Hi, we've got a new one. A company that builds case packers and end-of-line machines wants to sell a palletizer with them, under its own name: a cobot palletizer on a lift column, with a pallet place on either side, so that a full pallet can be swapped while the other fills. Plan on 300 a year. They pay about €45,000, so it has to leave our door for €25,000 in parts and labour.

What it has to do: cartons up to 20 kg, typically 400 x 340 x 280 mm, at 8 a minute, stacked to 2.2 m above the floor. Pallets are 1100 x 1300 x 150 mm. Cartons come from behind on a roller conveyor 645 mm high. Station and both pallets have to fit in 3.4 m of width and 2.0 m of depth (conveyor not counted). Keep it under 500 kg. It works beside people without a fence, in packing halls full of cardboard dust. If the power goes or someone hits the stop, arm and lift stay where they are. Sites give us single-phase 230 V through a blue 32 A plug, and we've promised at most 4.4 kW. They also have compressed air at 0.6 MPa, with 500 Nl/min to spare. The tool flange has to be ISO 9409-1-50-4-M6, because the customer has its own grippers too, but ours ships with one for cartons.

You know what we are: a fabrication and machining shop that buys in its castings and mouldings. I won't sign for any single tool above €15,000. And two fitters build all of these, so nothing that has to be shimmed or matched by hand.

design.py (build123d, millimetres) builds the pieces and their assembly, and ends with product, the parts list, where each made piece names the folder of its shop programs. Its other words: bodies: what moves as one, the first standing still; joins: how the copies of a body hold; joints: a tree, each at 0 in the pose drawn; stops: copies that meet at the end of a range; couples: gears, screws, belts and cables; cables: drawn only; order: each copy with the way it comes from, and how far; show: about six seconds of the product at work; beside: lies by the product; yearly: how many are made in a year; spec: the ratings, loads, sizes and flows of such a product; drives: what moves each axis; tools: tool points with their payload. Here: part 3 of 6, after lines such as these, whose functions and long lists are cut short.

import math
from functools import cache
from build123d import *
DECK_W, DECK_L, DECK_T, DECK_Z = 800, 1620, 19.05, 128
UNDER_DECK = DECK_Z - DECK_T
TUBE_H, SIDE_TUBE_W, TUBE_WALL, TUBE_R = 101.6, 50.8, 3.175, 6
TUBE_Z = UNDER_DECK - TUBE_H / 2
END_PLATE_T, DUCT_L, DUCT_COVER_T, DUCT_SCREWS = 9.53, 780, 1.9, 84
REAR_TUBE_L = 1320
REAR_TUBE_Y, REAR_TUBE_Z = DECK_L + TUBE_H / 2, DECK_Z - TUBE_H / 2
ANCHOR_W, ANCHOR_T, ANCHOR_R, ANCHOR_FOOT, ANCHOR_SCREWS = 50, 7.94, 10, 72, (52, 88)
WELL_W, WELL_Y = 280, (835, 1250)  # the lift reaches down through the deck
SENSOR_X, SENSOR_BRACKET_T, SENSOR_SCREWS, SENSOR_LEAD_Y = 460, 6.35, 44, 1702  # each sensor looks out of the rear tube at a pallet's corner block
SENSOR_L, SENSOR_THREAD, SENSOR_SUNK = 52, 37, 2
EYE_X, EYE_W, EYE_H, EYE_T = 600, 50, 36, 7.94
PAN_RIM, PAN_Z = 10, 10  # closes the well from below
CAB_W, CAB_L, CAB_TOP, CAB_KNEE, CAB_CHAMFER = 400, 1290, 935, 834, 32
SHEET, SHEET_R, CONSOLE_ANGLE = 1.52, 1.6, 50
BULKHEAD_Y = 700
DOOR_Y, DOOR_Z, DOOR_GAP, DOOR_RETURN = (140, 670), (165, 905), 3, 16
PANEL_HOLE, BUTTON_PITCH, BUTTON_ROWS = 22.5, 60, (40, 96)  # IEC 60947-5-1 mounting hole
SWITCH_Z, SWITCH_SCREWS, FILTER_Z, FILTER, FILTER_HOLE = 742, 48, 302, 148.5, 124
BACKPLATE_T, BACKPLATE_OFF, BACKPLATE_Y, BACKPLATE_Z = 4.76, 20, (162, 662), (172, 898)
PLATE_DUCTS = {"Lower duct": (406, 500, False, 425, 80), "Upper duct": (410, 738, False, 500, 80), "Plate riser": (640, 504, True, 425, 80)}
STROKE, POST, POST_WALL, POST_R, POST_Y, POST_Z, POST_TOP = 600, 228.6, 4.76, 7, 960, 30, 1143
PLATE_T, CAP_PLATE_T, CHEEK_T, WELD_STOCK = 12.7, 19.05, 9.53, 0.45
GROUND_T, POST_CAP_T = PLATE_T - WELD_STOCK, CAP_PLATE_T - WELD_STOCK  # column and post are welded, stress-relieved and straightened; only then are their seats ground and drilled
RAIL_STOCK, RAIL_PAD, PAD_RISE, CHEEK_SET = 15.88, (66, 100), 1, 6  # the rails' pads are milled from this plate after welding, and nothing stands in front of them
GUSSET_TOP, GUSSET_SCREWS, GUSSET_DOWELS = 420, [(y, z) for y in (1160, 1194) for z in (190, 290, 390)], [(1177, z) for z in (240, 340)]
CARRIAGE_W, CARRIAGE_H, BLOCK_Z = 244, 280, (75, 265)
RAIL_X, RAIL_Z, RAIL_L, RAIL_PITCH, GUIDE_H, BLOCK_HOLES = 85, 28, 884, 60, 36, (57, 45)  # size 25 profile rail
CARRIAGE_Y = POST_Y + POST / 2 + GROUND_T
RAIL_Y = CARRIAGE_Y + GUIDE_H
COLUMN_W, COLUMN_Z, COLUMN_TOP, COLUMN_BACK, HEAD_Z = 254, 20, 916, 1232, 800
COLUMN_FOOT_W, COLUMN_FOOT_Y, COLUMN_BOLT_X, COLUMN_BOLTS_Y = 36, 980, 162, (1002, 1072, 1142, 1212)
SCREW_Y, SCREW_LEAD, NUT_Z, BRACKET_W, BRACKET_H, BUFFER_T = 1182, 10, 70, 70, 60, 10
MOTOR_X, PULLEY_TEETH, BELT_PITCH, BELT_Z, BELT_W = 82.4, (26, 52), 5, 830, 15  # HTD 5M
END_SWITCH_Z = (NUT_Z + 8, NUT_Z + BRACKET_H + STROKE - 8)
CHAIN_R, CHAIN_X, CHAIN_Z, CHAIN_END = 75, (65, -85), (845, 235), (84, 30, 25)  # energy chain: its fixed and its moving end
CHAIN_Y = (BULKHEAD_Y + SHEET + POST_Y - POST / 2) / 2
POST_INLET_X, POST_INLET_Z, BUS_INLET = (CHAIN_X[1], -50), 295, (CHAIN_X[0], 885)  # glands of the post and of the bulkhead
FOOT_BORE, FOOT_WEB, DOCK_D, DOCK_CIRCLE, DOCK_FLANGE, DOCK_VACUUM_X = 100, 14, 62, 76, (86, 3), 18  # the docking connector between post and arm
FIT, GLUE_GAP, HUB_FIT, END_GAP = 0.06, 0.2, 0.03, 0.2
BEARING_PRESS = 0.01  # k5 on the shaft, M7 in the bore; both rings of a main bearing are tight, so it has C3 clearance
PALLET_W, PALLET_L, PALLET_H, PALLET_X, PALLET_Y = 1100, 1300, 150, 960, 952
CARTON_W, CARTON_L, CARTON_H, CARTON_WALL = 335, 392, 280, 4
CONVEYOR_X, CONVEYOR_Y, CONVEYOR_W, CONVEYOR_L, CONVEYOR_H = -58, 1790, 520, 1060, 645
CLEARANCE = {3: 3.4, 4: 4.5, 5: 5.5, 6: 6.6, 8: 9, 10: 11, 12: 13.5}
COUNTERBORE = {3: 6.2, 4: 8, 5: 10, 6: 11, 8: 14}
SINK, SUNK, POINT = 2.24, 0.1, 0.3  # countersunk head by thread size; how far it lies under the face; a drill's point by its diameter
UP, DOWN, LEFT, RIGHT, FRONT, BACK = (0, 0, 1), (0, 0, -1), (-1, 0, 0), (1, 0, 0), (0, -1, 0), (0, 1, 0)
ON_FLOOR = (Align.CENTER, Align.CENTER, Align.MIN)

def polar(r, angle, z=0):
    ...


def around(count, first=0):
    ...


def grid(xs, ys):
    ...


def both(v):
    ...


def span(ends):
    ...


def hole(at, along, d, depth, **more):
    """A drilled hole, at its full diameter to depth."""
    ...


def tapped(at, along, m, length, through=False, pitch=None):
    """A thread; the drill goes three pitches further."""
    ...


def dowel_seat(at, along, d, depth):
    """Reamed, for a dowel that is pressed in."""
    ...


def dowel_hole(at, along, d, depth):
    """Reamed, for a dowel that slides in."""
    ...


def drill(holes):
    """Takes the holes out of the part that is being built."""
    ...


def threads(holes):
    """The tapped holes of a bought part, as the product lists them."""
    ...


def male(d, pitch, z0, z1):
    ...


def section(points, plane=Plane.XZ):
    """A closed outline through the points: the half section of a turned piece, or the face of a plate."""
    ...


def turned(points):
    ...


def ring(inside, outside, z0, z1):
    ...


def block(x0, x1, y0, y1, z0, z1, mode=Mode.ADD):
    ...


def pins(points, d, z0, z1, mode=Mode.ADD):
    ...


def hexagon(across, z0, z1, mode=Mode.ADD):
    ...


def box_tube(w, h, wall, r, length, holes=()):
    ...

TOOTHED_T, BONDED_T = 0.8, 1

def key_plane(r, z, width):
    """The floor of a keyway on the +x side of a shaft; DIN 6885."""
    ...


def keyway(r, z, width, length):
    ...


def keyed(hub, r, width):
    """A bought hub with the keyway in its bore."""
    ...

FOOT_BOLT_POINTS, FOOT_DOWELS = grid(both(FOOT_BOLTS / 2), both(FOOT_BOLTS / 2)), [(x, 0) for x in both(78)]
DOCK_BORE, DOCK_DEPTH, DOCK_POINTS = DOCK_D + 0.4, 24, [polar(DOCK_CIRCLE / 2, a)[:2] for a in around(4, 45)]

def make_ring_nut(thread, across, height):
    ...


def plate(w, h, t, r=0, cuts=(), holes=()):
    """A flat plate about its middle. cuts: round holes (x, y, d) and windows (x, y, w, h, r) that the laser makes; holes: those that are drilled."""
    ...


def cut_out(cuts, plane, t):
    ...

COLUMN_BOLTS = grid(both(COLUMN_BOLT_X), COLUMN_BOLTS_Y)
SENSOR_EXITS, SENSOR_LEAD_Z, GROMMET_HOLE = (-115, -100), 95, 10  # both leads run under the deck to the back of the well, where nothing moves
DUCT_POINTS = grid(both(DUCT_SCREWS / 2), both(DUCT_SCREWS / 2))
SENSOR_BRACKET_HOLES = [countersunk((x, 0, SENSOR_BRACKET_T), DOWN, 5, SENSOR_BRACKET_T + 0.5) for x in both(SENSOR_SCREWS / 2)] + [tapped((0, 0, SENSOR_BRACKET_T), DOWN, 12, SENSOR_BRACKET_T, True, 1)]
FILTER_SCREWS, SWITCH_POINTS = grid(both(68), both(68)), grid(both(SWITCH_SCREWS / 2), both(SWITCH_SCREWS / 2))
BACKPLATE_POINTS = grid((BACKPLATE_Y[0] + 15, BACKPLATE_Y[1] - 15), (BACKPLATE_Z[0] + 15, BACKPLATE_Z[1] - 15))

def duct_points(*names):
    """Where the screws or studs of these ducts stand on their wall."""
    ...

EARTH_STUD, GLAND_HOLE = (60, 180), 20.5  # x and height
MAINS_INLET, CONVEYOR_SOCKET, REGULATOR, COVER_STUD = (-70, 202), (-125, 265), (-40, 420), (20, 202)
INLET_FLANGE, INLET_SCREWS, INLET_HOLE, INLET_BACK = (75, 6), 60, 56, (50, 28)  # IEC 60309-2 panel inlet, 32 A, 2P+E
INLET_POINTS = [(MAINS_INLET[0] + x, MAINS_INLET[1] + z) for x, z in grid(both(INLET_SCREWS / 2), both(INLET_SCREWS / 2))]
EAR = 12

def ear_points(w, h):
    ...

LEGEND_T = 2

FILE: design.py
@cache
def make_button():
    return turned([(0, -42), (10, -42), (10, -14), (11, -14), (11, 0), (14, 0), (14, 8, 1.5), (11, 8), (11, 11, 1), (0, 11)])


@cache
def make_legend_holder():
    with BuildPart() as part:
        with BuildSketch():
            Circle(15.5)
            with Locations((0, 15.5)):
                Rectangle(31, 31)
            Circle(PANEL_HOLE / 2, mode=Mode.SUBTRACT)
        extrude(amount=LEGEND_T)
    return part.part


@cache
def make_legend_plate():
    return plate(26, 11, 1, 0.5)


def make_stop_button():
    with BuildPart() as part:
        with BuildSketch(Plane.XZ):
            with BuildLine():
                Polyline((0, 33), (0, -48), (10, -48), (10, -14), (11, -14), (11, 0), (14, 0), (14, 19), (20, 20), (20, 27))
                ThreePointArc((20, 27), (10.5, 31.5), (0, 33))
            make_face()
        revolve(axis=Axis.Z)
    return part.part


def make_release_key():
    with BuildPart() as part:
        add(make_button())
        block(-1.2, 1.2, -10, 10, 11, 34)
    return part.part


def make_stop_collar():
    return ring(PANEL_HOLE, 47, 0, LEGEND_T)


@cache
def make_lamp_base():
    return turned([(0, -22), (11, -22, 0.8), (11, 0), (26, 0), (26, 26), (0, 26)])


@cache
def make_lamp_dome():
    with BuildPart() as part:
        pins([(0, 0)], 52, 26, 58)
        fillet(part.edges().sort_by(Axis.Z)[-1], 22)
    return part.part


@cache
def make_scanner_socket():
    return turned([(0, -16), (8, -16, 0.8), (8, 0), (11, 0), (11, 25, 2.5), (0, 25)])


def make_mains_inlet():
    """IEC 60309-2, 32 A, 2P+E, earth at 6 h: the shroud is 57.3 outside, 49.7 inside and 46 long, and the pins stand on a circle of 25."""
    (side, t), (back, deep), neck = INLET_FLANGE, INLET_BACK, 26
    with BuildPart() as part:
        add(plate(side, side, t, 6, [(x - MAINS_INLET[0], z - MAINS_INLET[1], CLEARANCE[5]) for x, z in INLET_POINTS]))
        revolve(section([(0, -deep), (back / 2, -deep, 2), (back / 2, t), (32, t), (32, neck, 1), (57.3 / 2, neck), (57.3 / 2, neck + 46, 1), (49.7 / 2, neck + 46), (49.7 / 2, neck), (0, neck)]), Axis.Z)
        block(-2.5, 2.5, -32, -27, neck, neck + 40)  # the key
        pins([polar(12.5, a) for a in (30, 150)], 6, neck, neck + 41)
        pins([polar(12.5, 270)], 8, neck, neck + 45)
    return part.part


SWITCH_THREADS = [tapped((x, y, 0), UP, 4, 5.5) for x, y in SWITCH_POINTS]
SWITCH_PLATE_T = 9


def make_switch_plate():
    return plate(68, 68, SWITCH_PLATE_T, 4, [(0, 0, 12)], SWITCH_THREADS)


def make_switch_knob():
    with BuildPart() as part:
        revolve(section([(0, SWITCH_PLATE_T), (32, SWITCH_PLATE_T), (32, 24, 2), (0, 24)]), Axis.Z)
        extrude(section([(0, -38), (7, -28), (7, 30), (-7, 30), (-7, -28)], Plane.XY.offset(22)), 18, dir=UP)
        pins([(0, 0)], 12, -SHEET - 4, SWITCH_PLATE_T)
    return part.part


def make_switch_body():
    with BuildPart() as part:
        add(plate(62, 62, 4, 3, [(x, y, CLEARANCE[4]) for x, y in SWITCH_POINTS]))
        block(-18, 18, -30, 30, -55, 0)
        pins([(0, 0)], 12.4, -2, 4, Mode.SUBTRACT)
    return part.part


FILTER_T, LOUVRES, LOUVRE_PITCH = 13, 11, 11.5
FILTER_THREADS = [tapped((x, y, 0), UP, 4, 8) for x, y in FILTER_SCREWS]


@cache
def make_air_filter():
    with BuildPart() as part:
        add(plate(FILTER, FILTER, FILTER_T, 4))
        chamfer(part.faces().sort_by(Axis.Z)[-1].edges(), 2)
        block(-61, 61, -61, 61, -18, 0)
        block(-57, 57, -57, 57, -18, 4, Mode.SUBTRACT)
        for k in range(LOUVRES):
            y = LOUVRE_PITCH * (k - (LOUVRES - 1) / 2)
            extrude(section([(y - 6, FILTER_T), (y + 1, FILTER_T), (y + 6, 4), (y - 1, 4)], Plane.YZ), 63, both=True, mode=Mode.SUBTRACT)
        drill(FILTER_THREADS)
    return part.part


def make_fan():
    with BuildPart() as part:
        block(-60, 60, -60, 60, -56, -18)
        pins([(0, 0)], 114, -56, -18, Mode.SUBTRACT)
        pins([(0, 0)], 44, -56, -20)
        for turn in (45, 135):
            with Locations(Pos(0, 0, -54) * Rot(0, 0, turn)):
                Box(120, 6, 4)
    return part.part


REGULATOR_PORT = (36, 53)  # from its middle, and from the wall
REGULATOR_THREADS = [tapped((x, 0, 0), UP, 5, 9) for x in both(25)]


def make_filter_regulator():
    with BuildPart() as part:
        block(*both(REGULATOR_PORT[0]), -20, 20, 0, REGULATOR_PORT[1] + 22)
        with Locations(Plane((0, 0, REGULATOR_PORT[1]), z_dir=BACK)):
            add(turned([(0, -115), (19, -115, 8), (19, 0), (16, 0), (16, 72, 3), (0, 72)]))
        pins([(0, 0)], 40, REGULATOR_PORT[1] + 22, REGULATOR_PORT[1] + 38)
        drill(REGULATOR_THREADS)
    return part.part


# What stands on the backplate: y, z of its middle, then width, height and depth.
PANEL_UNITS = {"48 V supply": (285, 327, 178, 278, 64), "Arm controller": (505, 336, 200, 260, 110), "Lift drive": (575, 619, 70, 170, 170), "Braking resistor": (500, 619, 40, 165, 22),
               "First contactor": (330, 619, 55, 110, 100), "Second contactor": (410, 619, 55, 110, 100), "Precharge resistor": (250, 619, 40, 100, 22), "Chopper resistor": (200, 619, 40, 165, 22)}
RAIL_UNITS = {"Terminal block": (235, 62, 60, 48), "Circuit breaker": (295, 54, 86, 72), "Bus fuse": (347, 45, 100, 76), "Precharge relay": (384, 22.5, 100, 112), "24 V supply": (420, 40, 124, 112),
              "Safety relay": (467, 45, 100, 112), "Brake relay": (514, 45, 100, 112), "IO module": (589, 100, 90, 70)}
DIN_Z, DIN_Y = 832, (195, 645)
DIN_SCREWS_Y = (DIN_Y[0] + 14, span(DIN_Y)[0], DIN_Y[1] - 14)
BACKPLATE_MIDDLE = (span(BACKPLATE_Y)[0], span(BACKPLATE_Z)[0])
BACKPLATE_HOLES = [tapped((u - BACKPLATE_MIDDLE[0], v - BACKPLATE_MIDDLE[1], BACKPLATE_T), DOWN, 4, BACKPLATE_T, True)
                   for u, v in [(y + a, z + b) for y, z, w, h, _ in PANEL_UNITS.values() for a, b in ear_points(w, h)] + [(y, DIN_Z) for y in DIN_SCREWS_Y] + duct_points(*PLATE_DUCTS)]


def make_backplate(holes=BACKPLATE_HOLES):
    return plate(span(BACKPLATE_Y)[1], span(BACKPLATE_Z)[1], BACKPLATE_T, 5, [(y - BACKPLATE_MIDDLE[0], z - BACKPLATE_MIDDLE[1], CLEARANCE[6]) for y, z in BACKPLATE_POINTS], holes)


def make_panel_unit(w, h, depth):
    with BuildPart() as part:
        add(plate(w, h + 2 * EAR, 2, 2, [(*p, CLEARANCE[4]) for p in ear_points(w, h)]))
        Box(w, h, depth, align=ON_FLOOR)
    return part.part


def make_din_rail():  # EN 60715, 35 x 7.5
    half = [(13.5, 0), (13.5, 6.5), (17.5, 6.5), (17.5, 7.5), (12.5, 7.5), (12.5, 1)]
    with BuildPart() as part:
        extrude(section(half + [(-y, z) for y, z in half[::-1]], Plane.YZ), span(DIN_Y)[1] / 2, both=True)
        pins([(y - span(DIN_Y)[0], 0) for y in DIN_SCREWS_Y], CLEARANCE[4], 0, 1, Mode.SUBTRACT)
    return part.part


def make_rail_unit(name):
    w, h, depth = RAIL_UNITS[name][1:]
    with BuildPart() as part:
        block(-w / 2, w / 2, -h / 2, h / 2, 4, 0.7 * depth)
        block(-w / 2, w / 2, -22, 22, 0.7 * depth, depth)
        block(-w / 2, w / 2, -17.5, 17.5, 6.5, 7.5, Mode.SUBTRACT)
        block(-w / 2, w / 2, -15.5, 15.5, 4, 6.5, Mode.SUBTRACT)
    return part.part


# ================================================================== the lift
POST_L = POST_TOP - POST_CAP_T - POST_Z
POST_HOLES = [tapped((x, -POST / 2, POST_INLET_Z - POST_Z), BACK, 20, POST_WALL, True, 1.5) for x in POST_INLET_X]
POST_CAP_HOLES = ([tapped((*p, POST_CAP_T), DOWN, 12, POST_CAP_T, True) for p in FOOT_BOLT_POINTS] + [dowel_seat((*p, POST_CAP_T), DOWN, 8, POST_CAP_T + 2) for p in FOOT_DOWELS]
                  + [tapped((*p, POST_CAP_T), DOWN, 4, 10) for p in DOCK_POINTS])


def make_post():
    return box_tube(POST, POST, POST_WALL, POST_R, POST_L, POST_HOLES)


def make_post_cap(holes=POST_CAP_HOLES):
    return plate(POST, POST, POST_CAP_T, POST_R, [(0, 0, DOCK_D + 1)], holes)


LUG_L, LUG_T, CHAIN_BANDS = 114, 3.04, 60
CHAIN_OFF = POST_Y - POST / 2 - CHAIN_Y - LUG_L / 2  # from the middle of a lug to the middle of the chain
LUG_EARTH = -38  # an earth lead runs through the chain, from a screw in the one lug to a screw in the other
LUG_HOLES = [tapped((x, 0, LUG_T), DOWN, 5, LUG_T, True) for x in (CHAIN_OFF - CHAIN_BANDS / 2, CHAIN_OFF + CHAIN_BANDS / 2, LUG_EARTH)]


def make_chain_lug(holes=LUG_HOLES):
    return plate(LUG_L, CHAIN_END[1] + 10, LUG_T, 0, (), holes)


@cache
def make_chain_end():
    w, h, t = CHAIN_END
    with BuildPart() as part:
        add(plate(w, h, t, 2, [(x, 0, CLEARANCE[5]) for x in both(CHAIN_BANDS / 2)]))
        block(-22, 22, -h, h, 3, t - 3, Mode.SUBTRACT)
    return part.part


CARRIAGE_Z = POST_Z + CARRIAGE_H / 2
BLOCK_POINTS = grid(both(BLOCK_HOLES[0] / 2), both(BLOCK_HOLES[1] / 2))
BRACKET_SCREWS = grid(both(27.5), (27, 50))
# The right rail and its blocks are pushed against dowels; the left ones are tightened as the post is run along them
DOWEL_PROUD, RAIL_DOWELS, BLOCK_DOWELS = 4, grid((RAIL_X - 14.5,), (80, 470, 860)), [(RAIL_X - 38, z + dz) for z, dz in grid(BLOCK_Z, both(12))]
CARRIAGE_HOLES = ([dowel_seat((-x, z - CARRIAGE_Z, GROUND_T), DOWN, 6, 12 - DOWEL_PROUD) for x, z in BLOCK_DOWELS]
                  + [tapped((x + a, z + b - CARRIAGE_Z, GROUND_T), DOWN, 6, GROUND_T, True) for x, z in grid(both(RAIL_X), BLOCK_Z) for a, b in BLOCK_POINTS]
                  + [tapped((x, NUT_Z + z - CARRIAGE_Z, GROUND_T), DOWN, 8, GROUND_T, True) for x, z in BRACKET_SCREWS])


def make_carriage_plate(holes=CARRIAGE_HOLES):
    return plate(CARRIAGE_W, CARRIAGE_H, GROUND_T, 6, [(0, 55, 70, 120, 20)], holes)


RAIL_SCREWS_Z = [22 + RAIL_PITCH * k for k in range(15)]
COLUMN_MIDDLE, COLUMN_H = span((COLUMN_Z, COLUMN_TOP))
SLOT = (NUT_Z - BUFFER_T, NUT_Z + BRACKET_H + STROKE + BUFFER_T)
END_SWITCH_X = -BRACKET_W / 2 - 12
RAIL_POINTS, CLAMP_POINTS = grid(both(RAIL_X), [RAIL_Z + z - COLUMN_MIDDLE for z in RAIL_SCREWS_Z]), grid(both(116), (-400, 0, 400))  # the second hold the plate down while its pads are milled
RAIL_PLATE_BORES = [hole((*p, RAIL_STOCK), DOWN, CLEARANCE[6], RAIL_STOCK + 0.5) for p in RAIL_POINTS + CLAMP_POINTS]
RAIL_PLATE_HOLES = ([tapped((END_SWITCH_X, z + dz - COLUMN_MIDDLE, 0), UP, 3, 7) for z in END_SWITCH_Z for dz in both(9)]
                    + [dowel_seat((x, z - COLUMN_MIDDLE, GROUND_T), DOWN, 6, 12 - DOWEL_PROUD) for x, z in RAIL_DOWELS])


def rail_blank(t):
    return plate(COLUMN_W, COLUMN_H, t, 0, [(0, span(SLOT)[0] - COLUMN_MIDDLE, BRACKET_W + 6, span(SLOT)[1], 6)])


def make_rail_plate():
    with BuildPart() as part:
        add(rail_blank(GROUND_T - PAD_RISE))
        for s in both(1):
            block(s * RAIL_PAD[0], s * RAIL_PAD[1], *both(COLUMN_H / 2), 0, GROUND_T)
        drill(RAIL_PLATE_BORES + RAIL_PLATE_HOLES)
    return part.part


HEAD_SCREWS_Y = (SCREW_Y - 32, SCREW_Y, SCREW_Y + 32)
CHEEK_HOLES = ([tapped((y - RAIL_Y, HEAD_Z, CHEEK_T / 2), FRONT, 5, 14) for y in HEAD_SCREWS_Y] + [tapped((y - RAIL_Y, z, CHEEK_T), DOWN, 10, CHEEK_T, True) for y, z in GUSSET_SCREWS]
               + [dowel_seat((y - RAIL_Y, z, CHEEK_T), DOWN, 8, CHEEK_T + 2) for y, z in GUSSET_DOWELS])
GUSSET_HOLES = [dowel_hole((y - RAIL_Y, z, CHEEK_T), DOWN, 8, CHEEK_T + 2) for y, z in GUSSET_DOWELS]


def make_column_cheek(holes=CHEEK_HOLES, top=HEAD_Z):
    with BuildPart() as part:
        block(CHEEK_SET, COLUMN_BACK - RAIL_Y, COLUMN_Z, top, 0, CHEEK_T)
        drill(holes)
    return part.part


def make_column_gusset(holes=GUSSET_HOLES):
    """With its foot it is bolted to a cheek once the rails' pads are ground."""
    back, toe = COLUMN_BACK - RAIL_Y, COLUMN_FOOT_Y - RAIL_Y
    with BuildPart() as part:
        extrude(section([(toe, DECK_Z), (back, DECK_Z), (back, GUSSET_TOP), (0, GUSSET_TOP), (toe, DECK_Z + 35)], Plane.XY), CHEEK_T, dir=UP)
        cut_out([(y - RAIL_Y, z, CLEARANCE[10]) for y, z in GUSSET_SCREWS], Plane.XY, CHEEK_T)
        drill(holes)
    return part.part


COLUMN_FOOT_X = COLUMN_W / 2 + 2 * CHEEK_T + COLUMN_FOOT_W / 2
COLUMN_FOOT_MIDDLE, COLUMN_FOOT_L = span((COLUMN_FOOT_Y, COLUMN_BACK))


def make_column_foot():
    return plate(COLUMN_FOOT_W, COLUMN_FOOT_L, PLATE_T, 0, [(COLUMN_BOLT_X - COLUMN_FOOT_X, y - COLUMN_FOOT_MIDDLE, CLEARANCE[10]) for y in COLUMN_BOLTS_Y])

SHELF_MIDDLE, SHELF_L = span((RAIL_Y + GROUND_T, COLUMN_BACK))
SHELF_Y = SCREW_Y - SHELF_MIDDLE
SUPPORT_PILOT, SUPPORT_POINTS = 57, [polar(35, a)[:2] for a in around(4, 45)]  # FK20 and FF20 support units
FIXED_FLANGE, FIXED_SPIGOT, FIXED_SLEEVE, LOOSE_FLANGE, LOOSE_SPIGOT = 22, 30, 20, 11, 9
MOTOR_POINTS, MOTOR_PILOT, (SLIDE_MIDDLE, MOTOR_SLIDE) = [polar(45, a)[:2] for a in around(4, 45)], 70, span((MOTOR_X - 4, MOTOR_X + 2))
SUPPORT_THREADS = [tapped((x, SHELF_Y + y, PLATE_T), DOWN, 6, PLATE_T, True) for x, y in SUPPORT_POINTS]
HEAD_W, HEAD_SCREW_X = COLUMN_W + 36, (COLUMN_W + CHEEK_T) / 2
HEAD_SCREWS = grid(both(HEAD_SCREW_X), [y - SHELF_MIDDLE for y in HEAD_SCREWS_Y])
HEAD_HOLES = SUPPORT_THREADS + [hole((*p, PLATE_T), DOWN, CLEARANCE[5], PLATE_T + 0.5) for p in HEAD_SCREWS]
MOTOR_SLOTS = [(SLIDE_MIDDLE + x, SHELF_Y + y, CLEARANCE[6] + MOTOR_SLIDE, CLEARANCE[6]) for x, y in MOTOR_POINTS]


def make_column_sole(holes=SUPPORT_THREADS):  # the bearing unit has play in it, and is tightened with the nut run down to it
    return plate(COLUMN_W, SHELF_L, PLATE_T, 0, [(0, SHELF_Y, SUPPORT_PILOT + 1)], holes)


def make_column_head(holes=HEAD_HOLES, pilot=SUPPORT_PILOT + FIT, slots=MOTOR_SLOTS):  # the motor slides in its slots to tension the belt
    return plate(HEAD_W, SHELF_L, PLATE_T, 0, [(0, SHELF_Y, pilot), (SLIDE_MIDDLE, SHELF_Y, MOTOR_PILOT + 1 + MOTOR_SLIDE, MOTOR_PILOT + 1), *slots], holes)


BRIDGE_T, BRIDGE_SLEEVE, SCREW_BRAKE, SCREW_BRAKE_POINTS = 6.35, 50, (87, 35), [polar(38, a)[:2] for a in around(3)]
BRIDGE_POINTS = [(x, y - SHELF_Y) for x, y in HEAD_SCREWS if abs(y - SHELF_Y) > 1]
BRIDGE_HOLES = [tapped((*p, BRIDGE_T), DOWN, 4, BRIDGE_T, True) for p in SCREW_BRAKE_POINTS]


def make_brake_bridge(holes=BRIDGE_HOLES):
    """Stands over the belt, and carries the brake that holds the screw itself."""
    return plate(HEAD_W, SCREW_BRAKE[0] - 3, BRIDGE_T, 6, [(0, 0, 22), *[(*p, CLEARANCE[5]) for p in BRIDGE_POINTS]], holes)


@cache
def make_sleeve(m, length):
    return ring(CLEARANCE[m], 10, 0, length)


BRACKET_L, NUT_BORE, NUT_POINTS = 130, 40, [polar(25.5, a)[:2] for a in around(4)]  # DIN 69051 nut, 25 x 10
BRACKET_Y = (CARRIAGE_Y - SCREW_Y, CARRIAGE_Y - SCREW_Y + BRACKET_L)
BRACKET_THREADS = [tapped((*p, 0), UP, 6, 15) for p in NUT_POINTS]
BRACKET_HOLES = [hole((x, y, z), way, CLEARANCE[8], BRACKET_L / 2 + 1) for x, z in BRACKET_SCREWS for y, way in zip(BRACKET_Y, (BACK, FRONT))]


def make_nut_bracket():
    with BuildPart() as part:
        block(-BRACKET_W / 2, BRACKET_W / 2, *BRACKET_Y, 0, BRACKET_H)
        revolve(section([(0, 0), (NUT_BORE / 2 + 0.6, 0), (NUT_BORE / 2 + 0.1, 0.5), (NUT_BORE / 2 + 0.1, BRACKET_H), (0, BRACKET_H)]), Axis.Z, mode=Mode.SUBTRACT)
        drill(BRACKET_THREADS + BRACKET_HOLES)
    return part.part


RAIL_THREADS = [tapped((0, 0, z), FRONT, 6, 12) for z in RAIL_SCREWS_Z]


def rail_section(off):
    half = [(11.5 + off, 0), (11.5 + off, -9), (8.5 + off, -11.5), (8.5 + off, -14), (11.5 + off, -16.5), (11.5 + off, -22 - off)]
    return section(half + [(-x, y) for x, y in half[::-1]], Plane.XY)


@cache
def make_guide_rail():
    with BuildPart() as part:
        extrude(rail_section(0), RAIL_L, dir=UP)
        drill(RAIL_THREADS)
    return part.part


def grease_nipple(plane):  # DIN 71412 A
    nipple = turned([(0, -1), (4, -1), (4, 4), (2.2, 5), (2.2, 7), (3.25, 8.5), (2, 12), (0, 12)])
    with Locations(plane):
        add(nipple)


@cache
def make_guide_block():
    with BuildPart() as part:
        block(-23, 23, -GUIDE_H + 1, -5.5, -42, 42)
        block(-35, 35, -GUIDE_H, 14 - GUIDE_H, -29, 29)
        extrude(rail_section(0.05), 50, both=True, mode=Mode.SUBTRACT)
        grease_nipple(Plane((23, -16, 36), z_dir=RIGHT))
        drill([hole((x, -GUIDE_H, z), BACK, 6.8, 14, angle=180) for x, z in BLOCK_POINTS])
        with Locations(*[Plane((x, 14 - GUIDE_H, z), z_dir=BACK) for x, z in BLOCK_POINTS]):
            Cylinder(5.4, 20, align=ON_FLOOR, mode=Mode.SUBTRACT)
    return part.part


SOLE_TOP, HEAD_TOP, FIXED_Z = COLUMN_Z + PLATE_T, HEAD_Z + PLATE_T, HEAD_Z - FIXED_SLEEVE
SCREW_THREAD, JOURNAL, PULLEY_BORES, BRAKE_BORE = (SOLE_TOP + LOOSE_FLANGE, FIXED_Z - FIXED_FLANGE - 1), 20, (19, 17), 15
LOCKNUT_Z, LOCKNUT_H, SCREW_BRAKE_Z = FIXED_Z + FIXED_SPIGOT + 1, 11, HEAD_TOP + BRIDGE_SLEEVE + BRIDGE_T
PULLEY_KEYS, BRAKE_KEY = ((-2, 6, 20), (12, 5, 20)), (SCREW_BRAKE_Z + 14, 5, 20)  # middle (of the pulleys' keys, over the belt's edge), width, length


def make_ball_screw():
    (low, high), end = SCREW_THREAD, SCREW_BRAKE_Z + 28
    with BuildPart() as part:
        revolve(section([(0, low - 16), (JOURNAL / 2, low - 16, 0.5), (JOURNAL / 2, low), (12.5, low, 0.5), (12.5, high, 0.5), (JOURNAL / 2, high), (JOURNAL / 2, BELT_Z - 2, 0.5),
                         (PULLEY_BORES[1] / 2, BELT_Z - 2), (PULLEY_BORES[1] / 2, SCREW_BRAKE_Z + 2, 0.3), (BRAKE_BORE / 2, SCREW_BRAKE_Z + 2), (BRAKE_BORE / 2, end, 0.5), (0, end)]), Axis.Z)
        keyway(PULLEY_BORES[1] / 2, BELT_Z + PULLEY_KEYS[1][0], *PULLEY_KEYS[1][1:])
        keyway(BRAKE_BORE / 2, *BRAKE_KEY)
    return part.part


def make_screw_brake():
    r, h = SCREW_BRAKE[0] / 2, SCREW_BRAKE[1]
    with BuildPart() as part:
        revolve(section([(14, 0), (r, 0), (r, h, 1), (0, h), (0, 30), (14, 30), (14, 8.1), (32, 8.1), (32, 3.9), (14, 3.9)]), Axis.Z)
        pins(SCREW_BRAKE_POINTS, CLEARANCE[4], 0, h, Mode.SUBTRACT)
    return part.part


def make_screw_brake_disc():
    bore = BRAKE_BORE / 2
    return keyed(turned([(bore, 2, 0.3), (13, 2), (13, 4), (31, 4), (31, 8), (13, 8), (13, 26), (bore, 26)]), bore, BRAKE_KEY[1])


def make_ball_nut():
    with BuildPart() as part:
        revolve(section([(12.55, -12), (31, -12), (31, 0), (NUT_BORE / 2, 0), (NUT_BORE / 2, 73, 0.5), (12.55, 73)]), Axis.Z)
        pins(NUT_POINTS, CLEARANCE[6], -12, 0, Mode.SUBTRACT)
        grease_nipple(Plane(polar(31, 45, -6), z_dir=polar(1, 45)))
    return part.part


def support_unit(flange, spigot, counterbore):
    """The flange lies under z = 0 and the spigot over it; the screws go in from the flange's plain side."""
    with BuildPart() as part:
        add(plate(68, 68, flange, 8, [(*p, CLEARANCE[6]) for p in SUPPORT_POINTS]).moved(Pos(0, 0, -flange)))
        revolve(section([(0, 0), (SUPPORT_PILOT / 2, 0), (SUPPORT_PILOT / 2, spigot, 0.8), (0, spigot)]), Axis.Z)
        pins(SUPPORT_POINTS, COUNTERBORE[6], -flange, counterbore - flange, Mode.SUBTRACT)
        pins([(0, 0)], 30.2, -flange, spigot, Mode.SUBTRACT)
    return part.part


FIXED_SUNK, LOOSE_SUNK = 10, 6.5


def make_fixed_support():
    with BuildPart() as part:
        add(support_unit(FIXED_FLANGE, FIXED_SPIGOT, FIXED_SUNK))
        pins([(0, 0)], 36.2, -10.1, 18.1, Mode.SUBTRACT)
    return part.part


def make_fixed_support_sleeve():
    low, high = -FIXED_FLANGE - 1, FIXED_SPIGOT + 1
    return turned([(JOURNAL / 2, low), (15, low), (15, -10), (18, -10), (18, 18), (15, 18), (15, high), (JOURNAL / 2, high)])


def make_loose_support():
    return support_unit(LOOSE_FLANGE, LOOSE_SPIGOT, LOOSE_SUNK)


def make_loose_support_sleeve():
    return ring(JOURNAL - BEARING_PRESS, 30, -LOOSE_FLANGE, 14 - LOOSE_FLANGE)


def make_locknut():
    return make_ring_nut(JOURNAL, 30, LOCKNUT_H)


SERVO_THREADS = [tapped((*p, 0), DOWN, 6, 12) for p in MOTOR_POINTS]
SERVO_L = 165


def make_servo_motor():
    with BuildPart() as part:
        with BuildSketch():
            RectangleRounded(80, 80, 6)
        extrude(amount=35 - SERVO_L)
        pins([(0, 0)], 66, -SERVO_L, 35 - SERVO_L)
        pins([(0, 0)], MOTOR_PILOT, 0, 3)
        pins([(0, 0)], PULLEY_BORES[0] + 0.1, -60, 3, Mode.SUBTRACT)
        drill(SERVO_THREADS)
    return part.part


def make_servo_shaft():
    with BuildPart() as part:
        revolve(section([(0, -60), (PULLEY_BORES[0] / 2, -60), (PULLEY_BORES[0] / 2, 40, 0.5), (0, 40)]), Axis.Z)
        keyway(PULLEY_BORES[0] / 2, BELT_Z - HEAD_Z + PULLEY_KEYS[0][0], *PULLEY_KEYS[0][1:])
    return part.part


PULLEY_R = [n * BELT_PITCH / math.pi / 2 - 0.57 for n in PULLEY_TEETH]
PULLEY_HUBS = ((16, -8), (20, BELT_W + 7))  # radius, and the height of the set screw


def pulley_thread(k):
    return [tapped((0, PULLEY_HUBS[k][0], PULLEY_HUBS[k][1]), FRONT, 5, PULLEY_HUBS[k][0] - 4)]


def make_pulley(k):
    """Only the motor's pulley has flanges: the belt is hooked over it, and slid onto the other from above."""
    r, (hub, z), teeth = PULLEY_R[k], PULLEY_HUBS[k], (-2, BELT_W + 2) if k else (-0.5, BELT_W + 0.5)
    with BuildPart() as part:
        pins([(0, 0)], 2 * r, *teeth)
        pins([polar(r - 0.6, a) for a in around(PULLEY_TEETH[k])], 3.1, *teeth, Mode.SUBTRACT)
        for flange in () if k else ((-2, teeth[0]), (teeth[1], BELT_W + 2)):
            pins([(0, 0)], 2 * r + 6, *flange)
        pins([(0, 0)], 2 * hub, z - 6, z + 6)
        pins([(0, 0)], PULLEY_BORES[k], -20, 40, Mode.SUBTRACT)
        drill(pulley_thread(k))
    return keyed(part.part, PULLEY_BORES[k] / 2, PULLEY_KEYS[k][1])


def make_set_screw():  # ISO 4026 M5x8
    with BuildPart() as part:
        revolve(section([(0, -8), (2.5, -8, 0.6), (2.5, 0), (0, 0)]), Axis.Z)
        hexagon(2.5, -3, 0, Mode.SUBTRACT)
    return part.part


def make_belt():
    lean = math.degrees(math.acos((PULLEY_R[1] - PULLEY_R[0]) / MOTOR_X))
    with BuildPart() as part:
        for off, mode in ((1.8, Mode.ADD), (0, Mode.SUBTRACT)):
            small, large = (r + off for r in PULLEY_R)
            a, b = Vector(polar(large, lean)), Vector(polar(small, lean)) + Vector(MOTOR_X, 0)
            with BuildSketch():
                with BuildLine():
                    ThreePointArc(a, (-large, 0), (a.X, -a.Y))
                    Line((a.X, -a.Y), (b.X, -b.Y))
                    ThreePointArc((b.X, -b.Y), (MOTOR_X + small, 0), b)
                    Line(b, a)
                make_face()
            extrude(amount=BELT_W, dir=UP, mode=mode)
    return part.part


@cache
def make_buffer():
    return plate(60, 12, BUFFER_T)


@cache
def make_end_switch():
    return plate(17, 28, 11, 1, [(0, y, CLEARANCE[3]) for y in both(9)])


# ================================================================== what the station works on
@cache
def make_pallet():
    deck, cell, rib = 28, 52, 9
    with BuildPart() as part:
        with BuildSketch(Plane.XY.offset(PALLET_H - deck)):
            RectangleRounded(PALLET_W, PALLET_L, 24)
            with Locations(*grid(both(300), both(290))):
                with GridLocations(cell, cell, 8, 7):
                    Rectangle(cell - rib, cell - rib, mode=Mode.SUBTRACT)
            with Locations(*grid(both(230), both(585))):
                with GridLocations(cell, cell, 5, 2):
                    Rectangle(cell - rib, cell - rib, mode=Mode.SUBTRACT)
            with Locations(*grid((-58, 0, 58), both(290))):
                Rectangle(36, 7 * cell - rib, mode=Mode.SUBTRACT)
            with Locations(*grid((-425, -380, -58, 0, 58, 380, 425), both(585))):
                Rectangle(32, 2 * cell - rib, mode=Mode.SUBTRACT)
            for sx, sy in grid(both(1), both(1)):  # a diagonal rib in each corner
                with Locations((492 * sx, 585 * sy)):
                    Rectangle(76, 2 * cell - rib, mode=Mode.SUBTRACT)
                    Rectangle(120, 1.5 * rib, rotation=51 * sx * sy)
            with Locations(*grid(both(258), (-505, -70, -24, 24, 70, 505))):
                Rectangle(500, 26, mode=Mode.SUBTRACT)
        extrude(amount=deck)
        with BuildSketch():
            RectangleRounded(PALLET_W, PALLET_L, 24)
            with Locations(*grid(both(222), both(275))):
                RectangleRounded(274, 360, 20, mode=Mode.SUBTRACT)
            with Locations(*grid(both(222), both(555))):
                with GridLocations(cell, cell, 5, 3):
                    Rectangle(cell - rib, cell - rib, mode=Mode.SUBTRACT)
        extrude(amount=18)
        with BuildSketch():
            with Locations(*grid(both(PALLET_W / 2 - 95), (-PALLET_L / 2 + 95, 0, PALLET_L / 2 - 95))):
                RectangleRounded(190, 190, 24)
            with Locations(*grid((0,), (-PALLET_L / 2 + 95, 0, PALLET_L / 2 - 95))):
                RectangleRounded(170, 190, 12)
        extrude(amount=PALLET_H - deck)
        with Locations(*[(x, y, 24 + 34 * k) for x, y in grid(both(PALLET_W / 2), both(PALLET_L / 2)) for k in range(4)]):  # the corners are ribbed, to hold stretch film
            Box(46, 46, 18, rotation=(0, 0, 45), mode=Mode.SUBTRACT)
    return part.part


@cache
def make_carton():
    with BuildPart() as part:
        Box(CARTON_W, CARTON_L, CARTON_H, align=ON_FLOOR)
        fillet(part.edges(), 4)
        block(*both(CARTON_W / 2 - CARTON_WALL), *both(CARTON_L / 2 - CARTON_WALL), CARTON_WALL, CARTON_H - CARTON_WALL, Mode.SUBTRACT)
        block(-1, 1, -CARTON_L / 2, CARTON_L / 2, CARTON_H - CARTON_WALL - 1, CARTON_H, Mode.SUBTRACT)  # where the flaps meet
    return part.part


CONVEYOR_SIDE, ROLLER_D, ROLLERS_Y = 62, 50, [90 + 100 * k for k in range(9)]


def make_conveyor_frame():
    half, low = CONVEYOR_W / 2, CONVEYOR_H - 190
    with BuildPart() as part:
        for s in (1, -1):
            block(s * half, s * (half - CONVEYOR_SIDE), 0, CONVEYOR_L, CONVEYOR_H - 90, CONVEYOR_H)
            block(s * half, s * (half - CONVEYOR_SIDE), 0, 260, low, CONVEYOR_H - 90)
            for y in (0, CONVEYOR_L - 150):
                block(s * half, s * (half - 48), y, y + 48, 0, CONVEYOR_H - 90)
            block(s * (half - 10), s * (half - 48), 48, CONVEYOR_L - 150, 60, 98)
        for y in (5, CONVEYOR_L - 145):
            block(-half + 48, half - 48, y, y + 38, 60, 98)
        block(-half, half, -30, 0, CONVEYOR_H - 55, CONVEYOR_H - 45)
    return part.part


@cache
def make_conveyor_roller():
    half = CONVEYOR_W / 2 - CONVEYOR_SIDE
    return turned([(0, -half), (6, -half), (6, 3 - half), (ROLLER_D / 2, 3 - half, 2), (ROLLER_D / 2, half - 3, 2), (6, half - 3), (6, half), (0, half)])


def make_conveyor_stop():
    with BuildPart() as part:
        block(-CONVEYOR_W / 2 - 6, CONVEYOR_W / 2 + 6, -22, 0, CONVEYOR_H - 45, CONVEYOR_H + 25)
    return part.part


# ================================================================== where each copy stands, what it moves with, and how it gets there
pieces, places, bodies, joins, joints, couples, drives = {}, {}, {"frame": []}, [], [], [], []
WHITE, BLUE, GREY, YELLOW, BLACK = "#e6e3df paint", "#1a82d2 plastic", "#b4b5b1 paint", "#f2b300 paint", "black plastic"
STEEL, SHEET_STEEL, ALU = "mild steel S235", "steel DC01", "aluminium 6061-T6"


def made(name, material, finish, folder=None):
    pieces[name] = {"folder": folder or name.lower().replace(" ", "_"), "material": material, "finish": finish}
    return name


def bought(name, what, finish=None, grams=None, material=None, **more):
    pieces[name] = {k: v for k, v in dict(bought=what, finish=finish, grams=grams, material=material, **more).items() if v}
    return name


def frame(at, z=UP, x=None):
    return Location(Plane(at, x_dir=x, z_dir=z))


def way_of(at, local=UP):
    return tuple(round(v, 6) for v in (at * Pos(*local)).position - at.position)


def place(name, ats, body="frame"):
    """Adds copies of a piece, and gives their names."""
    known = places.setdefault(name, [])
    ats = [ats] if isinstance(ats, Location) else ats
    names = [f"{name}-{len(known) + k + 1}" for k in range(len(ats))]
    known += ats
    bodies.setdefault(body, []).extend(names)
    return names


def copies(name, shape):
    return [at * shape for at in places[name]]


def join(kind, first, others):
    joins.extend([a, b, kind] for a in first for b in others)


class Bench:
    """A run of assembly steps. One with a name is built aside, and then fitted as a whole."""

    def __init__(self, name=None, body="frame"):
        self.name, self.body, self.steps = name, body, []

    def step(self, names, way=None, travel=150):
        self.steps.append({"put": list(names), **({"path": way} if isinstance(way, list) else {"from": tuple(way), "travel": travel} if way else {})})
        return names

    def put(self, name, ats, way=None, travel=150, body=None):
        return self.step(place(name, ats, body or self.body), way, travel)

    def fit(self, group, way=None, travel=300):
        self.steps.append({"group": group.name, "steps": group.steps})
        self.step(["@" + group.name], way, travel)

    def along_axes(self, name, seats, travel=100, body=None, way_out=None):
        """Each copy comes in along its own z; way_out gives the points that it passes before, from there outward."""
        ways = {}
        if way_out:
            names = place(name, seats, body or self.body)
            for copy, seat in zip(names, seats):
                clear = (seat * Pos(0, 0, travel)).position
                points = [seat.position, clear, *map(Vector, way_out(clear))]
                self.step([copy], [tuple(b - a) for a, b in zip(points, points[1:])])
            return names
        for copy, seat in zip(place(name, seats, body or self.body), seats):
            ways.setdefault(way_of(seat), []).append(copy)
        return [copy for way, names in ways.items() for copy in self.step(names, way, travel)]

    def screws(self, kind, m, length, seats, body=None, way_out=None, travel=None):
        standard = {"Cap": "ISO4762", "Button": "ISO7380", "Sunk": "ISO10642"}[kind]
        return self.along_axes(bought(f"{kind} screw M{m}x{length}", f"{standard} M{m}x{length}", "zinc steel"), seats, travel or length + 10, body, way_out)

    def sunk(self, length, at, holes, body=None):
        """Countersunk screws in those of the holes that take one."""
        holes = [h for h in holes if "countersink" in h]
        m = next(m for m, d in CLEARANCE.items() if d == holes[0]["d"])
        return self.screws("Sunk", m, length, [at * frame(Vector(h["at"]) + Vector(h["along"]) * SUNK, -Vector(h["along"])) for h in holes], body)

    def panel_part(self, name, seats, nut, under=SHEET, way_out=None):
        """Goes into its hole from outside; its ring nut comes from inside."""
        names = self.along_axes(name, seats, 70)
        self.along_axes(nut, [seat * Pos(0, 0, -under) * FLIP for seat in seats], 55, way_out=way_out)
        return names


FLIP = Rot(180, 0, 0)
on = lambda at, points, z=0: [at * Pos(p[0], p[1], z) for p in points]
under = lambda at, points, z=0: [seat * FLIP for seat in on(at, points, z)]
on_circle = lambda d, angles: [polar(d / 2, a) for a in angles]
RING_NUTS = {12: (1, 17, 4), 16: (1.5, 20, 5), 20: (1.5, 25, 5), 22: (1.5, 28, 6)}  # thread: pitch, across flats, height
ring_nut = lambda d: bought(f"Ring nut M{d}", f"panel ring nut M{d}x{RING_NUTS[d][0]}", "nickel", 6, "brass", threads=[{"male": False, "d": d, "pitch": RING_NUTS[d][0], "from": (0, 0, 0), "to": (0, 0, RING_NUTS[d][2])}])
DOORWAY = (span(DOOR_Y)[0], span(DOOR_Z)[0])
by_door = lambda p: [(0, *DOORWAY), (CAB_W, *DOORWAY)]
by_rear = lambda p: [(math.copysign(156, p.X), p.Y, p.Z), (math.copysign(156, p.X), CAB_L + 150, p.Z)]
GLANDS = {d: bought(f"Gland M{d}", f"cable gland M{d}", BLACK, grams, "PA6", threads=male(d, 1.5, -8, 0)) for d, grams in ((16, 8), (20, 12))}
KEY = lambda width, length: bought(f"Key {width}x{length}", f"parallel key DIN 6885 A, {width} x {width} x {length}", "steel", round(width ** 2 * length / 135, 1), "steel")
DOWEL = lambda d, length: bought(f"Dowel {d}x{length}", f"ISO2338 {d}x{length}")
SLEEVE = lambda m, length: bought(f"Sleeve M{m}x{length}", f"distance sleeve {CLEARANCE[m]} x 10 x {length}", "zinc steel", round(length * (100 - CLEARANCE[m] ** 2) / 162), "steel")
TOOTHED = {m: bought(f"Toothed washer M{m}", f"toothed lock washer DIN 6798 A, M{m}", "zinc steel", m ** 2 / 100, "spring steel") for m in (5, 6, 8)}
clips = lambda bench, wall, seats, way_out=None: join("glue", wall, bench.along_axes(bought("Cable clip", "self-adhesive cable clip for a loom of 20 mm", "white plastic", 4, "PA6"), seats, 30, way_out=way_out))
station = Bench()  # every screw of the lift, the arm and the gripper is set with medium threadlocker; those through the gears are of class 12.9

# ------------------------------------------------------------------ base: fillet welded, then coated
base = Bench("base")
deck = base.put(made("Deck", STEEL, GREY), Pos(0, DECK_L / 2, UNDER_DECK))
side_x = both((DECK_W - SIDE_TUBE_W) / 2)
side_tubes = base.put(made("Side tube", STEEL, GREY), [frame((x, END_PLATE_T, TUBE_Z), BACK, RIGHT) for x in side_x], DOWN)
centre = base.put(made("Centre tube", STEEL, GREY), frame((0, DUCT_COVER_T + END_PLATE_T, TUBE_Z), BACK, RIGHT), DOWN)
rear_tube = base.put(made("Rear tube", STEEL, GREY), frame((-REAR_TUBE_L / 2, REAR_TUBE_Y, REAR_TUBE_Z), RIGHT, BACK), BACK)
join("weld", deck, side_tubes + centre + rear_tube)
join("weld", rear_tube, side_tubes)
for tube, end in zip(side_tubes, base.put(made("Side tube end", STEEL, GREY), [frame((x, END_PLATE_T, TUBE_Z), FRONT, RIGHT) for x in side_x], FRONT)):
    join("weld", [tube], [end])
duct_end = frame((0, DUCT_COVER_T + END_PLATE_T, TUBE_Z), FRONT, RIGHT)
join("weld", centre, base.put(made("Centre tube end", STEEL, GREY), duct_end, FRONT))
join("weld", rear_tube, base.along_axes(made("Rear tube end", STEEL, GREY), [frame((s * REAR_TUBE_L / 2, REAR_TUBE_Y, REAR_TUBE_Z), (s, 0, 0), (0, s, 0)) for s in both(1)]))
join("weld", rear_tube, base.put(made("Lashing eye", STEEL, GREY), [frame((x, REAR_TUBE_Y + EYE_T / 2, DECK_Z), FRONT, RIGHT) for x in both(EYE_X)], UP))
join("weld", deck, base.put(made("Well pan", SHEET_STEEL, GREY), Pos(0, span(WELL_Y)[0], PAN_Z) * FLIP, DOWN))
station.fit(base)
station.along_axes(bought("Grommet", "cable grommet for a 10 mm hole", "black rubber", 0.5, "rubber"), [frame((x, DECK_L, SENSOR_LEAD_Z), FRONT) for x in SENSOR_EXITS], 30)
station.along_axes(bought("Sheet grommet", "cable grommet for a 10 mm hole in thin sheet", "black rubber", 0.4, "rubber"), [frame((x, WELL_Y[1] + PAN_RIM, SENSOR_LEAD_Z), BACK) for x in SENSOR_EXITS], 30)
clips(station, deck, [frame((span(SENSOR_EXITS)[0], 1440, UNDER_DECK), DOWN, BACK)])
station.put(made("Centre cover", SHEET_STEEL, GREY), duct_end * Pos(0, 0, END_PLATE_T), FRONT)
station.screws("Button", 4, 10, on(duct_end, DUCT_POINTS, END_PLATE_T + DUCT_COVER_T))
anchors = {made("Front anchor", STEEL, YELLOW, "anchor_bracket"): [Pos(x, 0, 0) for x in side_x],
           made("Rear anchor", STEEL, GREY, "anchor_bracket"): [Pos(s * (REAR_TUBE_L / 2 + END_PLATE_T), REAR_TUBE_Y, 0) * Rot(0, 0, 90 * s) for s in both(1)]}
for name, ats in anchors.items():
    for at in ats:
        station.put(name, at, way_of(at, FRONT))
        seats = [at * frame((0, -ANCHOR_T, z), FRONT) for z in ANCHOR_SCREWS]
        station.along_axes(bought("Washer M10", "ISO7089 M10", "zinc steel"), seats)
        station.screws("Cap", 10, 20, [seat * Pos(0, 0, 2) for seat in seats])
sensor_seats = []
for side, x in zip(("left", "right"), both(SENSOR_X)):
    bench, at = Bench(f"{side} pallet sensor"), frame((x, DECK_L, REAR_TUBE_Z), FRONT, RIGHT)
    sensor_seats.append(at * Pos(0, 0, SENSOR_BRACKET_T - SENSOR_SUNK))
    bench.put(made("Sensor bracket", STEEL, GREY), at)
    bench.put(bought("Pallet sensor", "photoelectric sensor M12, 24 V", "dark grey plastic", 40, "brass", threads=male(12, 1, -SENSOR_THREAD, 0)), sensor_seats[-1], BACK)
    bench.put(ring_nut(12), at * FLIP, BACK)
    station.fit(bench, FRONT, 100)
    station.sunk(12, at, SENSOR_BRACKET_HOLES)

# ------------------------------------------------------------------ lift
column, post, lift = Bench("column"), Bench("post", "post"), Bench("lift")
COLUMN_REAR = RAIL_Y + GROUND_T
rail_plate = column.put(made("Rail plate", STEEL, GREY), frame((0, COLUMN_REAR, COLUMN_MIDDLE), FRONT, RIGHT))
sole = column.put(made("Column sole", STEEL, GREY), Pos(0, SHELF_MIDDLE, COLUMN_Z), BACK)
upright_at = lambda x: frame((x - CHEEK_T / 2, RAIL_Y, 0), RIGHT, BACK)
cheeks = [column.put(made("Column cheek", STEEL, GREY), upright_at(s * (COLUMN_W + CHEEK_T) / 2), (s, 0, 0))[0] for s in both(1)]
join("weld", cheeks, rail_plate + sole)
join("weld", rail_plate, sole)
join("press", rail_plate, column.along_axes(DOWEL(6, 12), [frame((x, RAIL_Y + 12 - DOWEL_PROUD, z), FRONT) for x, z in RAIL_DOWELS], 30))
lift.fit(column)
for s, side, cheek in zip(both(1), ("left", "right"), cheeks):
    bench, out, face = Bench(f"{side} gusset"), (s, 0, 0), COLUMN_W / 2 + CHEEK_T
    join("weld", bench.put(made("Column gusset", STEEL, GREY), upright_at(s * (face + CHEEK_T / 2))),
         bench.put(made("Column foot", STEEL, GREY), Pos(s * COLUMN_FOOT_X, COLUMN_FOOT_MIDDLE, DECK_Z + PLATE_T * (s < 0)) * Rot(0, 180 * (s < 0), 0), out))
    join("press", [cheek], lift.along_axes(DOWEL(8, 16), [frame((s * (face - 9), y, z), out) for y, z in GUSSET_DOWELS], 30))
    lift.fit(bench, out)
    lift.screws("Cap", 10, 20, [frame((s * (face + CHEEK_T), y, z), out) for y, z in GUSSET_SCREWS])
clips(lift, cheeks[:1], [frame((-COLUMN_W / 2, COLUMN_BACK - 27, END_SWITCH_Z[1]), RIGHT, BACK)])
post_tube = post.put(made("Post", STEEL, GREY), Pos(0, POST_Y, POST_Z))
post_cap = post.put(made("Post cap", STEEL, GREY), Pos(0, POST_Y, POST_TOP - POST_CAP_T), UP)
carriage = post.put(made("Carriage plate", STEEL, GREY), frame((0, CARRIAGE_Y - GROUND_T, CARRIAGE_Z), BACK, LEFT), BACK)
FIXED_LUG, MOVING_LUG = (frame((x - s * (CHAIN_END[2] / 2 + LUG_T), CHAIN_Y - s * CHAIN_OFF, z), (s, 0, 0), (0, s, 0)) for s, x, z in zip((1, -1), CHAIN_X, CHAIN_Z))
join("weld", post_tube, post_cap + carriage + post.put(made("Chain lug", STEEL, GREY), MOVING_LUG, FRONT))
join("press", carriage, post.along_axes(DOWEL(6, 12), [frame((x, CARRIAGE_Y - 12 + DOWEL_PROUD, z), BACK) for x, z in BLOCK_DOWELS], 30))
GUIDE = "linear guide size 25, rail tapped from below, with two flange blocks"
bought("Guide rail", GUIDE, "steel", 2850, "hardened steel", threads=threads(RAIL_THREADS))
bought("Guide block", GUIDE, "steel", 590, "hardened steel")
for x in both(RAIL_X):
    post.step(place("Guide rail", Pos(x, RAIL_Y, RAIL_Z)) + place("Guide block", [Pos(x, RAIL_Y, z) * Rot(0, 180 * (x < 0), 0) for z in BLOCK_Z], "post"), BACK)
post.screws("Cap", 6, 25, [frame((x + a, CARRIAGE_Y + 14, z + b), BACK) for x, z in grid(both(RAIL_X), BLOCK_Z) for a, b in BLOCK_POINTS])
lift.fit(post, FRONT, 400)
rail_screws = lambda heights: lift.screws("Cap", 6, 20, [frame((x, COLUMN_REAR, RAIL_Z + z), BACK) for x, z in grid(both(RAIL_X), heights)])
rail_screws(RAIL_SCREWS_Z[:-2])
buffers = lift.put(bought("Buffer", "rubber buffer pad 60 x 12 x 10", "black rubber", 9, "rubber"), [Pos(0, RAIL_Y + GROUND_T / 2, z) for z in (SLOT[0], SLOT[1] - BUFFER_T)], BACK)
join("glue", rail_plate, buffers)
end_switches = [frame((END_SWITCH_X, COLUMN_REAR, z), BACK, RIGHT) for z in END_SWITCH_Z]
lift.along_axes(bought("End switch", "inductive proximity switch, flat, side sensing, 6 mm on all metals, 24 V", "orange plastic", 20, "PBT"), end_switches)
lift.screws("Cap", 3, 16, [seat for at in end_switches for seat in on(at, grid((0,), both(9)), 11)])
SCREW_AXIS, MOTOR_AXIS = Pos(0, SCREW_Y, 0), Pos(MOTOR_X, SCREW_Y, 0)
LOOSE, FIXED, BALL_SCREW, SERVO = "floating bearing unit FF20", "fixed bearing unit FK20, angular contact pair", "ball screw 25 x 10 with flange nut, ends machined", "AC servo motor 230 V 750 W, 2.4 Nm, with brake and absolute encoder"
ON_SOLE, UNDER_HEAD = SCREW_AXIS * Pos(0, 0, SOLE_TOP) * FLIP, SCREW_AXIS * Pos(0, 0, FIXED_Z)
loose = lift.step(place(bought("Loose support", LOOSE, "blackened steel", 400, "steel"), ON_SOLE) + place(bought("Loose support sleeve", LOOSE, "steel", 40, "steel"), ON_SOLE, "ball screw"), [(0, 0, 15), (0, 200, 0)])
lift.screws("Cap", 6, 16, under(ON_SOLE, SUPPORT_POINTS, LOOSE_SUNK - LOOSE_FLANGE))
spindle = Bench("spindle", "post")
ball_screw = spindle.step(place(bought("Ball screw", BALL_SCREW, "steel", 2900, "hardened steel", threads=male(JOURNAL, 1, LOCKNUT_Z - 2, BELT_Z - 2)), SCREW_AXIS, "ball screw")
                          + place(bought("Ball nut", BALL_SCREW, "steel", 650, "hardened steel"), SCREW_AXIS * Pos(0, 0, NUT_Z), "post"))
bracket = spindle.put(made("Nut bracket", ALU, "aluminium"), SCREW_AXIS * Pos(0, 0, NUT_Z), UP, 900)
spindle.screws("Cap", 6, 25, under(SCREW_AXIS, NUT_POINTS, NUT_Z - 12))
lift.fit(spindle, [(0, 0, 30), (0, 300, 0)])
lift.screws("Cap", 8, 140, [frame((x, CARRIAGE_Y + BRACKET_L, NUT_Z + z), BACK) for x, z in BRACKET_SCREWS], "post")
head = Bench("head")
head.put(made("Column head", "aluminium 7075-T6", "aluminium"), Pos(0, SHELF_MIDDLE, HEAD_Z))
head.put(SLEEVE(6, FIXED_SLEEVE), on(UNDER_HEAD, SUPPORT_POINTS), DOWN)
head.step(place(bought("Fixed support", FIXED, "blackened steel", 1000, "steel"), UNDER_HEAD) + place(bought("Fixed support sleeve", FIXED, "steel", 170, "steel"), UNDER_HEAD, "ball screw"), DOWN)
head.screws("Cap", 6, 45, under(UNDER_HEAD, SUPPORT_POINTS, FIXED_SUNK - FIXED_FLANGE))
lift.fit(head, UP, 200)
lift.screws("Cap", 5, 25, on(SCREW_AXIS, [(x, 0) for x in both(HEAD_SCREW_X)], HEAD_TOP))
rail_screws(RAIL_SCREWS_Z[-2:-1])
lift.put(bought("Locknut", "bearing locknut M20x1", "blackened steel", 35, "steel", threads=[{"male": False, "d": JOURNAL, "pitch": 1, "from": (0, 0, 0), "to": (0, 0, LOCKNUT_H)}]), SCREW_AXIS * Pos(0, 0, LOCKNUT_Z), UP, body="ball screw")
join("press", ball_screw[:1], loose[1:])
servo = lift.step(place(bought("Servo motor", SERVO, "black paint", 3500, "steel", threads=threads(SERVO_THREADS)), MOTOR_AXIS * Pos(0, 0, HEAD_Z))
                  + place(bought("Servo shaft", SERVO, "steel", 230, "steel"), MOTOR_AXIS * Pos(0, 0, HEAD_Z), "lift motor"), [(0, 0, -50), (0, 200, 0)])
lift.screws("Cap", 6, 20, on(MOTOR_AXIS, MOTOR_POINTS, HEAD_TOP))
pulleys = []
for k, (name, axis, body) in enumerate((("Motor pulley", MOTOR_AXIS, "lift motor"), ("Screw pulley", SCREW_AXIS, "ball screw"))):
    lift.put(KEY(*PULLEY_KEYS[k][1:]), axis * key_plane(PULLEY_BORES[k] / 2, BELT_Z + PULLEY_KEYS[k][0], PULLEY_KEYS[k][1]).location, RIGHT, 20, body)
    pulleys += lift.put(bought(name, f"timing pulley HTD 5M, {PULLEY_TEETH[k]} teeth, 15 wide, with keyway", "aluminium", (70, 290)[k], "aluminium", threads=threads(pulley_thread(k))), axis * Pos(0, 0, BELT_Z), UP, body=body)
    lift.put(bought("Set screw M5x8", "ISO4026 M5x8"), axis * frame((0, PULLEY_BORES[k] / 2 + 8, BELT_Z + PULLEY_HUBS[k][1]), BACK), BACK, body=body)
belt = place(bought("Belt", "timing belt HTD 365-5M-15", "black rubber", 22, "rubber"), SCREW_AXIS * Pos(0, 0, BELT_Z))
lift.steps.append({"put": belt, "in_place": "wound"})  # a closed belt, slipped over both pulleys with the motor slid in
ON_BRIDGE, HOLDING_BRAKE = SCREW_AXIS * Pos(0, 0, SCREW_BRAKE_Z), "spring-applied brake 24 V 20 W, 6 Nm, with incremental encoder"
lift.put(SLEEVE(5, BRIDGE_SLEEVE), on(SCREW_AXIS, BRIDGE_POINTS, HEAD_TOP), UP)
lift.put(made("Brake bridge", ALU, "aluminium"), ON_BRIDGE * Pos(0, 0, -BRIDGE_T), UP)
lift.screws("Cap", 5, 80, on(ON_BRIDGE, BRIDGE_POINTS))
rail_screws(RAIL_SCREWS_Z[-1:])
lift.put(KEY(*BRAKE_KEY[1:]), SCREW_AXIS * key_plane(BRAKE_BORE / 2, *BRAKE_KEY[:2]).location, RIGHT, 20, "ball screw")
lift.step(place(bought("Screw brake", HOLDING_BRAKE, "blackened steel", 1100, "steel"), ON_BRIDGE) + place(bought("Screw brake disc", HOLDING_BRAKE, "steel", 110, "steel"), ON_BRIDGE, "ball screw"), UP)
lift.screws("Cap", 4, 40, on(ON_BRIDGE, SCREW_BRAKE_POINTS, SCREW_BRAKE[1]))
station.fit(lift, UP, 400)
station.screws("Cap", 10, 30, on(Pos(), COLUMN_BOLTS, DECK_Z + PLATE_T))
station.put(GLANDS[20], [frame((x, POST_Y - POST / 2, POST_INLET_Z), FRONT) for x in POST_INLET_X], FRONT, body="post")


def chain_end(lug, body):
    """The bracket on a lug, and the screw for the earth lead beside it."""
    seat, earth = lug * Pos(CHAIN_OFF, 0, LUG_T), lug * Pos(LUG_EARTH, 0, LUG_T)
    station.along_axes(bought("Chain end", "end bracket with strain relief, for an energy chain 44 x 19 inside, bend radius 75", BLACK, 40, "PA6"), [seat], 250, body)
    station.screws("Cap", 5, 30, on(seat, grid(both(CHAIN_BANDS / 2), (0,)), CHAIN_END[2]), body, travel=250)
    by_hatch = lambda p: [(p.X, CHAIN_Y, p.Z), (math.copysign(CAB_W, p.X), CHAIN_Y, p.Z)]
    station.along_axes(TOOTHED[5], [earth], 50, body, by_hatch)
    station.screws("Cap", 5, 8, [earth * Pos(0, 0, TOOTHED_T)], body, by_hatch, 50)
    return earth * Pos(0, 0, TOOTHED_T + 5)


POST_EARTH = chain_end(MOVING_LUG, "post")
joints += [{"name": "lift", "type": "slide", "on": "frame", "moves": "post", "at": (0, POST_Y, POST_TOP), "axis": UP, "range": [0, STROKE]},  # from buffer to buffer; the end switches answer 8 mm sooner
           {"name": "ball screw", "type": "hinge", "on": "frame", "moves": "ball screw", "at": (0, SCREW_Y, HEAD_Z), "axis": UP},
           {"name": "lift motor", "type": "hinge", "on": "frame", "moves": "lift motor", "at": (MOTOR_X, SCREW_Y, HEAD_Z), "axis": UP}]
couples += [{"follows": "ball screw", "drive": "lift", "ratio": -360 / SCREW_LEAD, "between": ball_screw, "unit": True},
            {"follows": "lift motor", "drive": "ball screw", "between": pulleys, "belt": belt[0]}]
drives.append({"joint": "lift", "by": servo, "rated": 2500, "peak": 6000, "speed": 200, "brake": True})

# ------------------------------------------------------------------ cabinet: stitch welded and dressed, coated, fitted out, then lowered over the post
cabinet, ON_DECK = Bench("cabinet"), Pos(0, 0, DECK_Z)
floor = cabinet.put(made("Cabinet floor", SHEET_STEEL, GREY), ON_DECK)
front = cabinet.put(made("Cabinet front", SHEET_STEEL, GREY), ON_DECK, FRONT)

BACKPLATE, ON_STUD = frame((BACKPLATE_OFF - CAB_W / 2, 0, 0), RIGHT, BACK), frame((EARTH_STUD[0], BULKHEAD_Y + SHEET, EARTH_STUD[1]), FRONT)
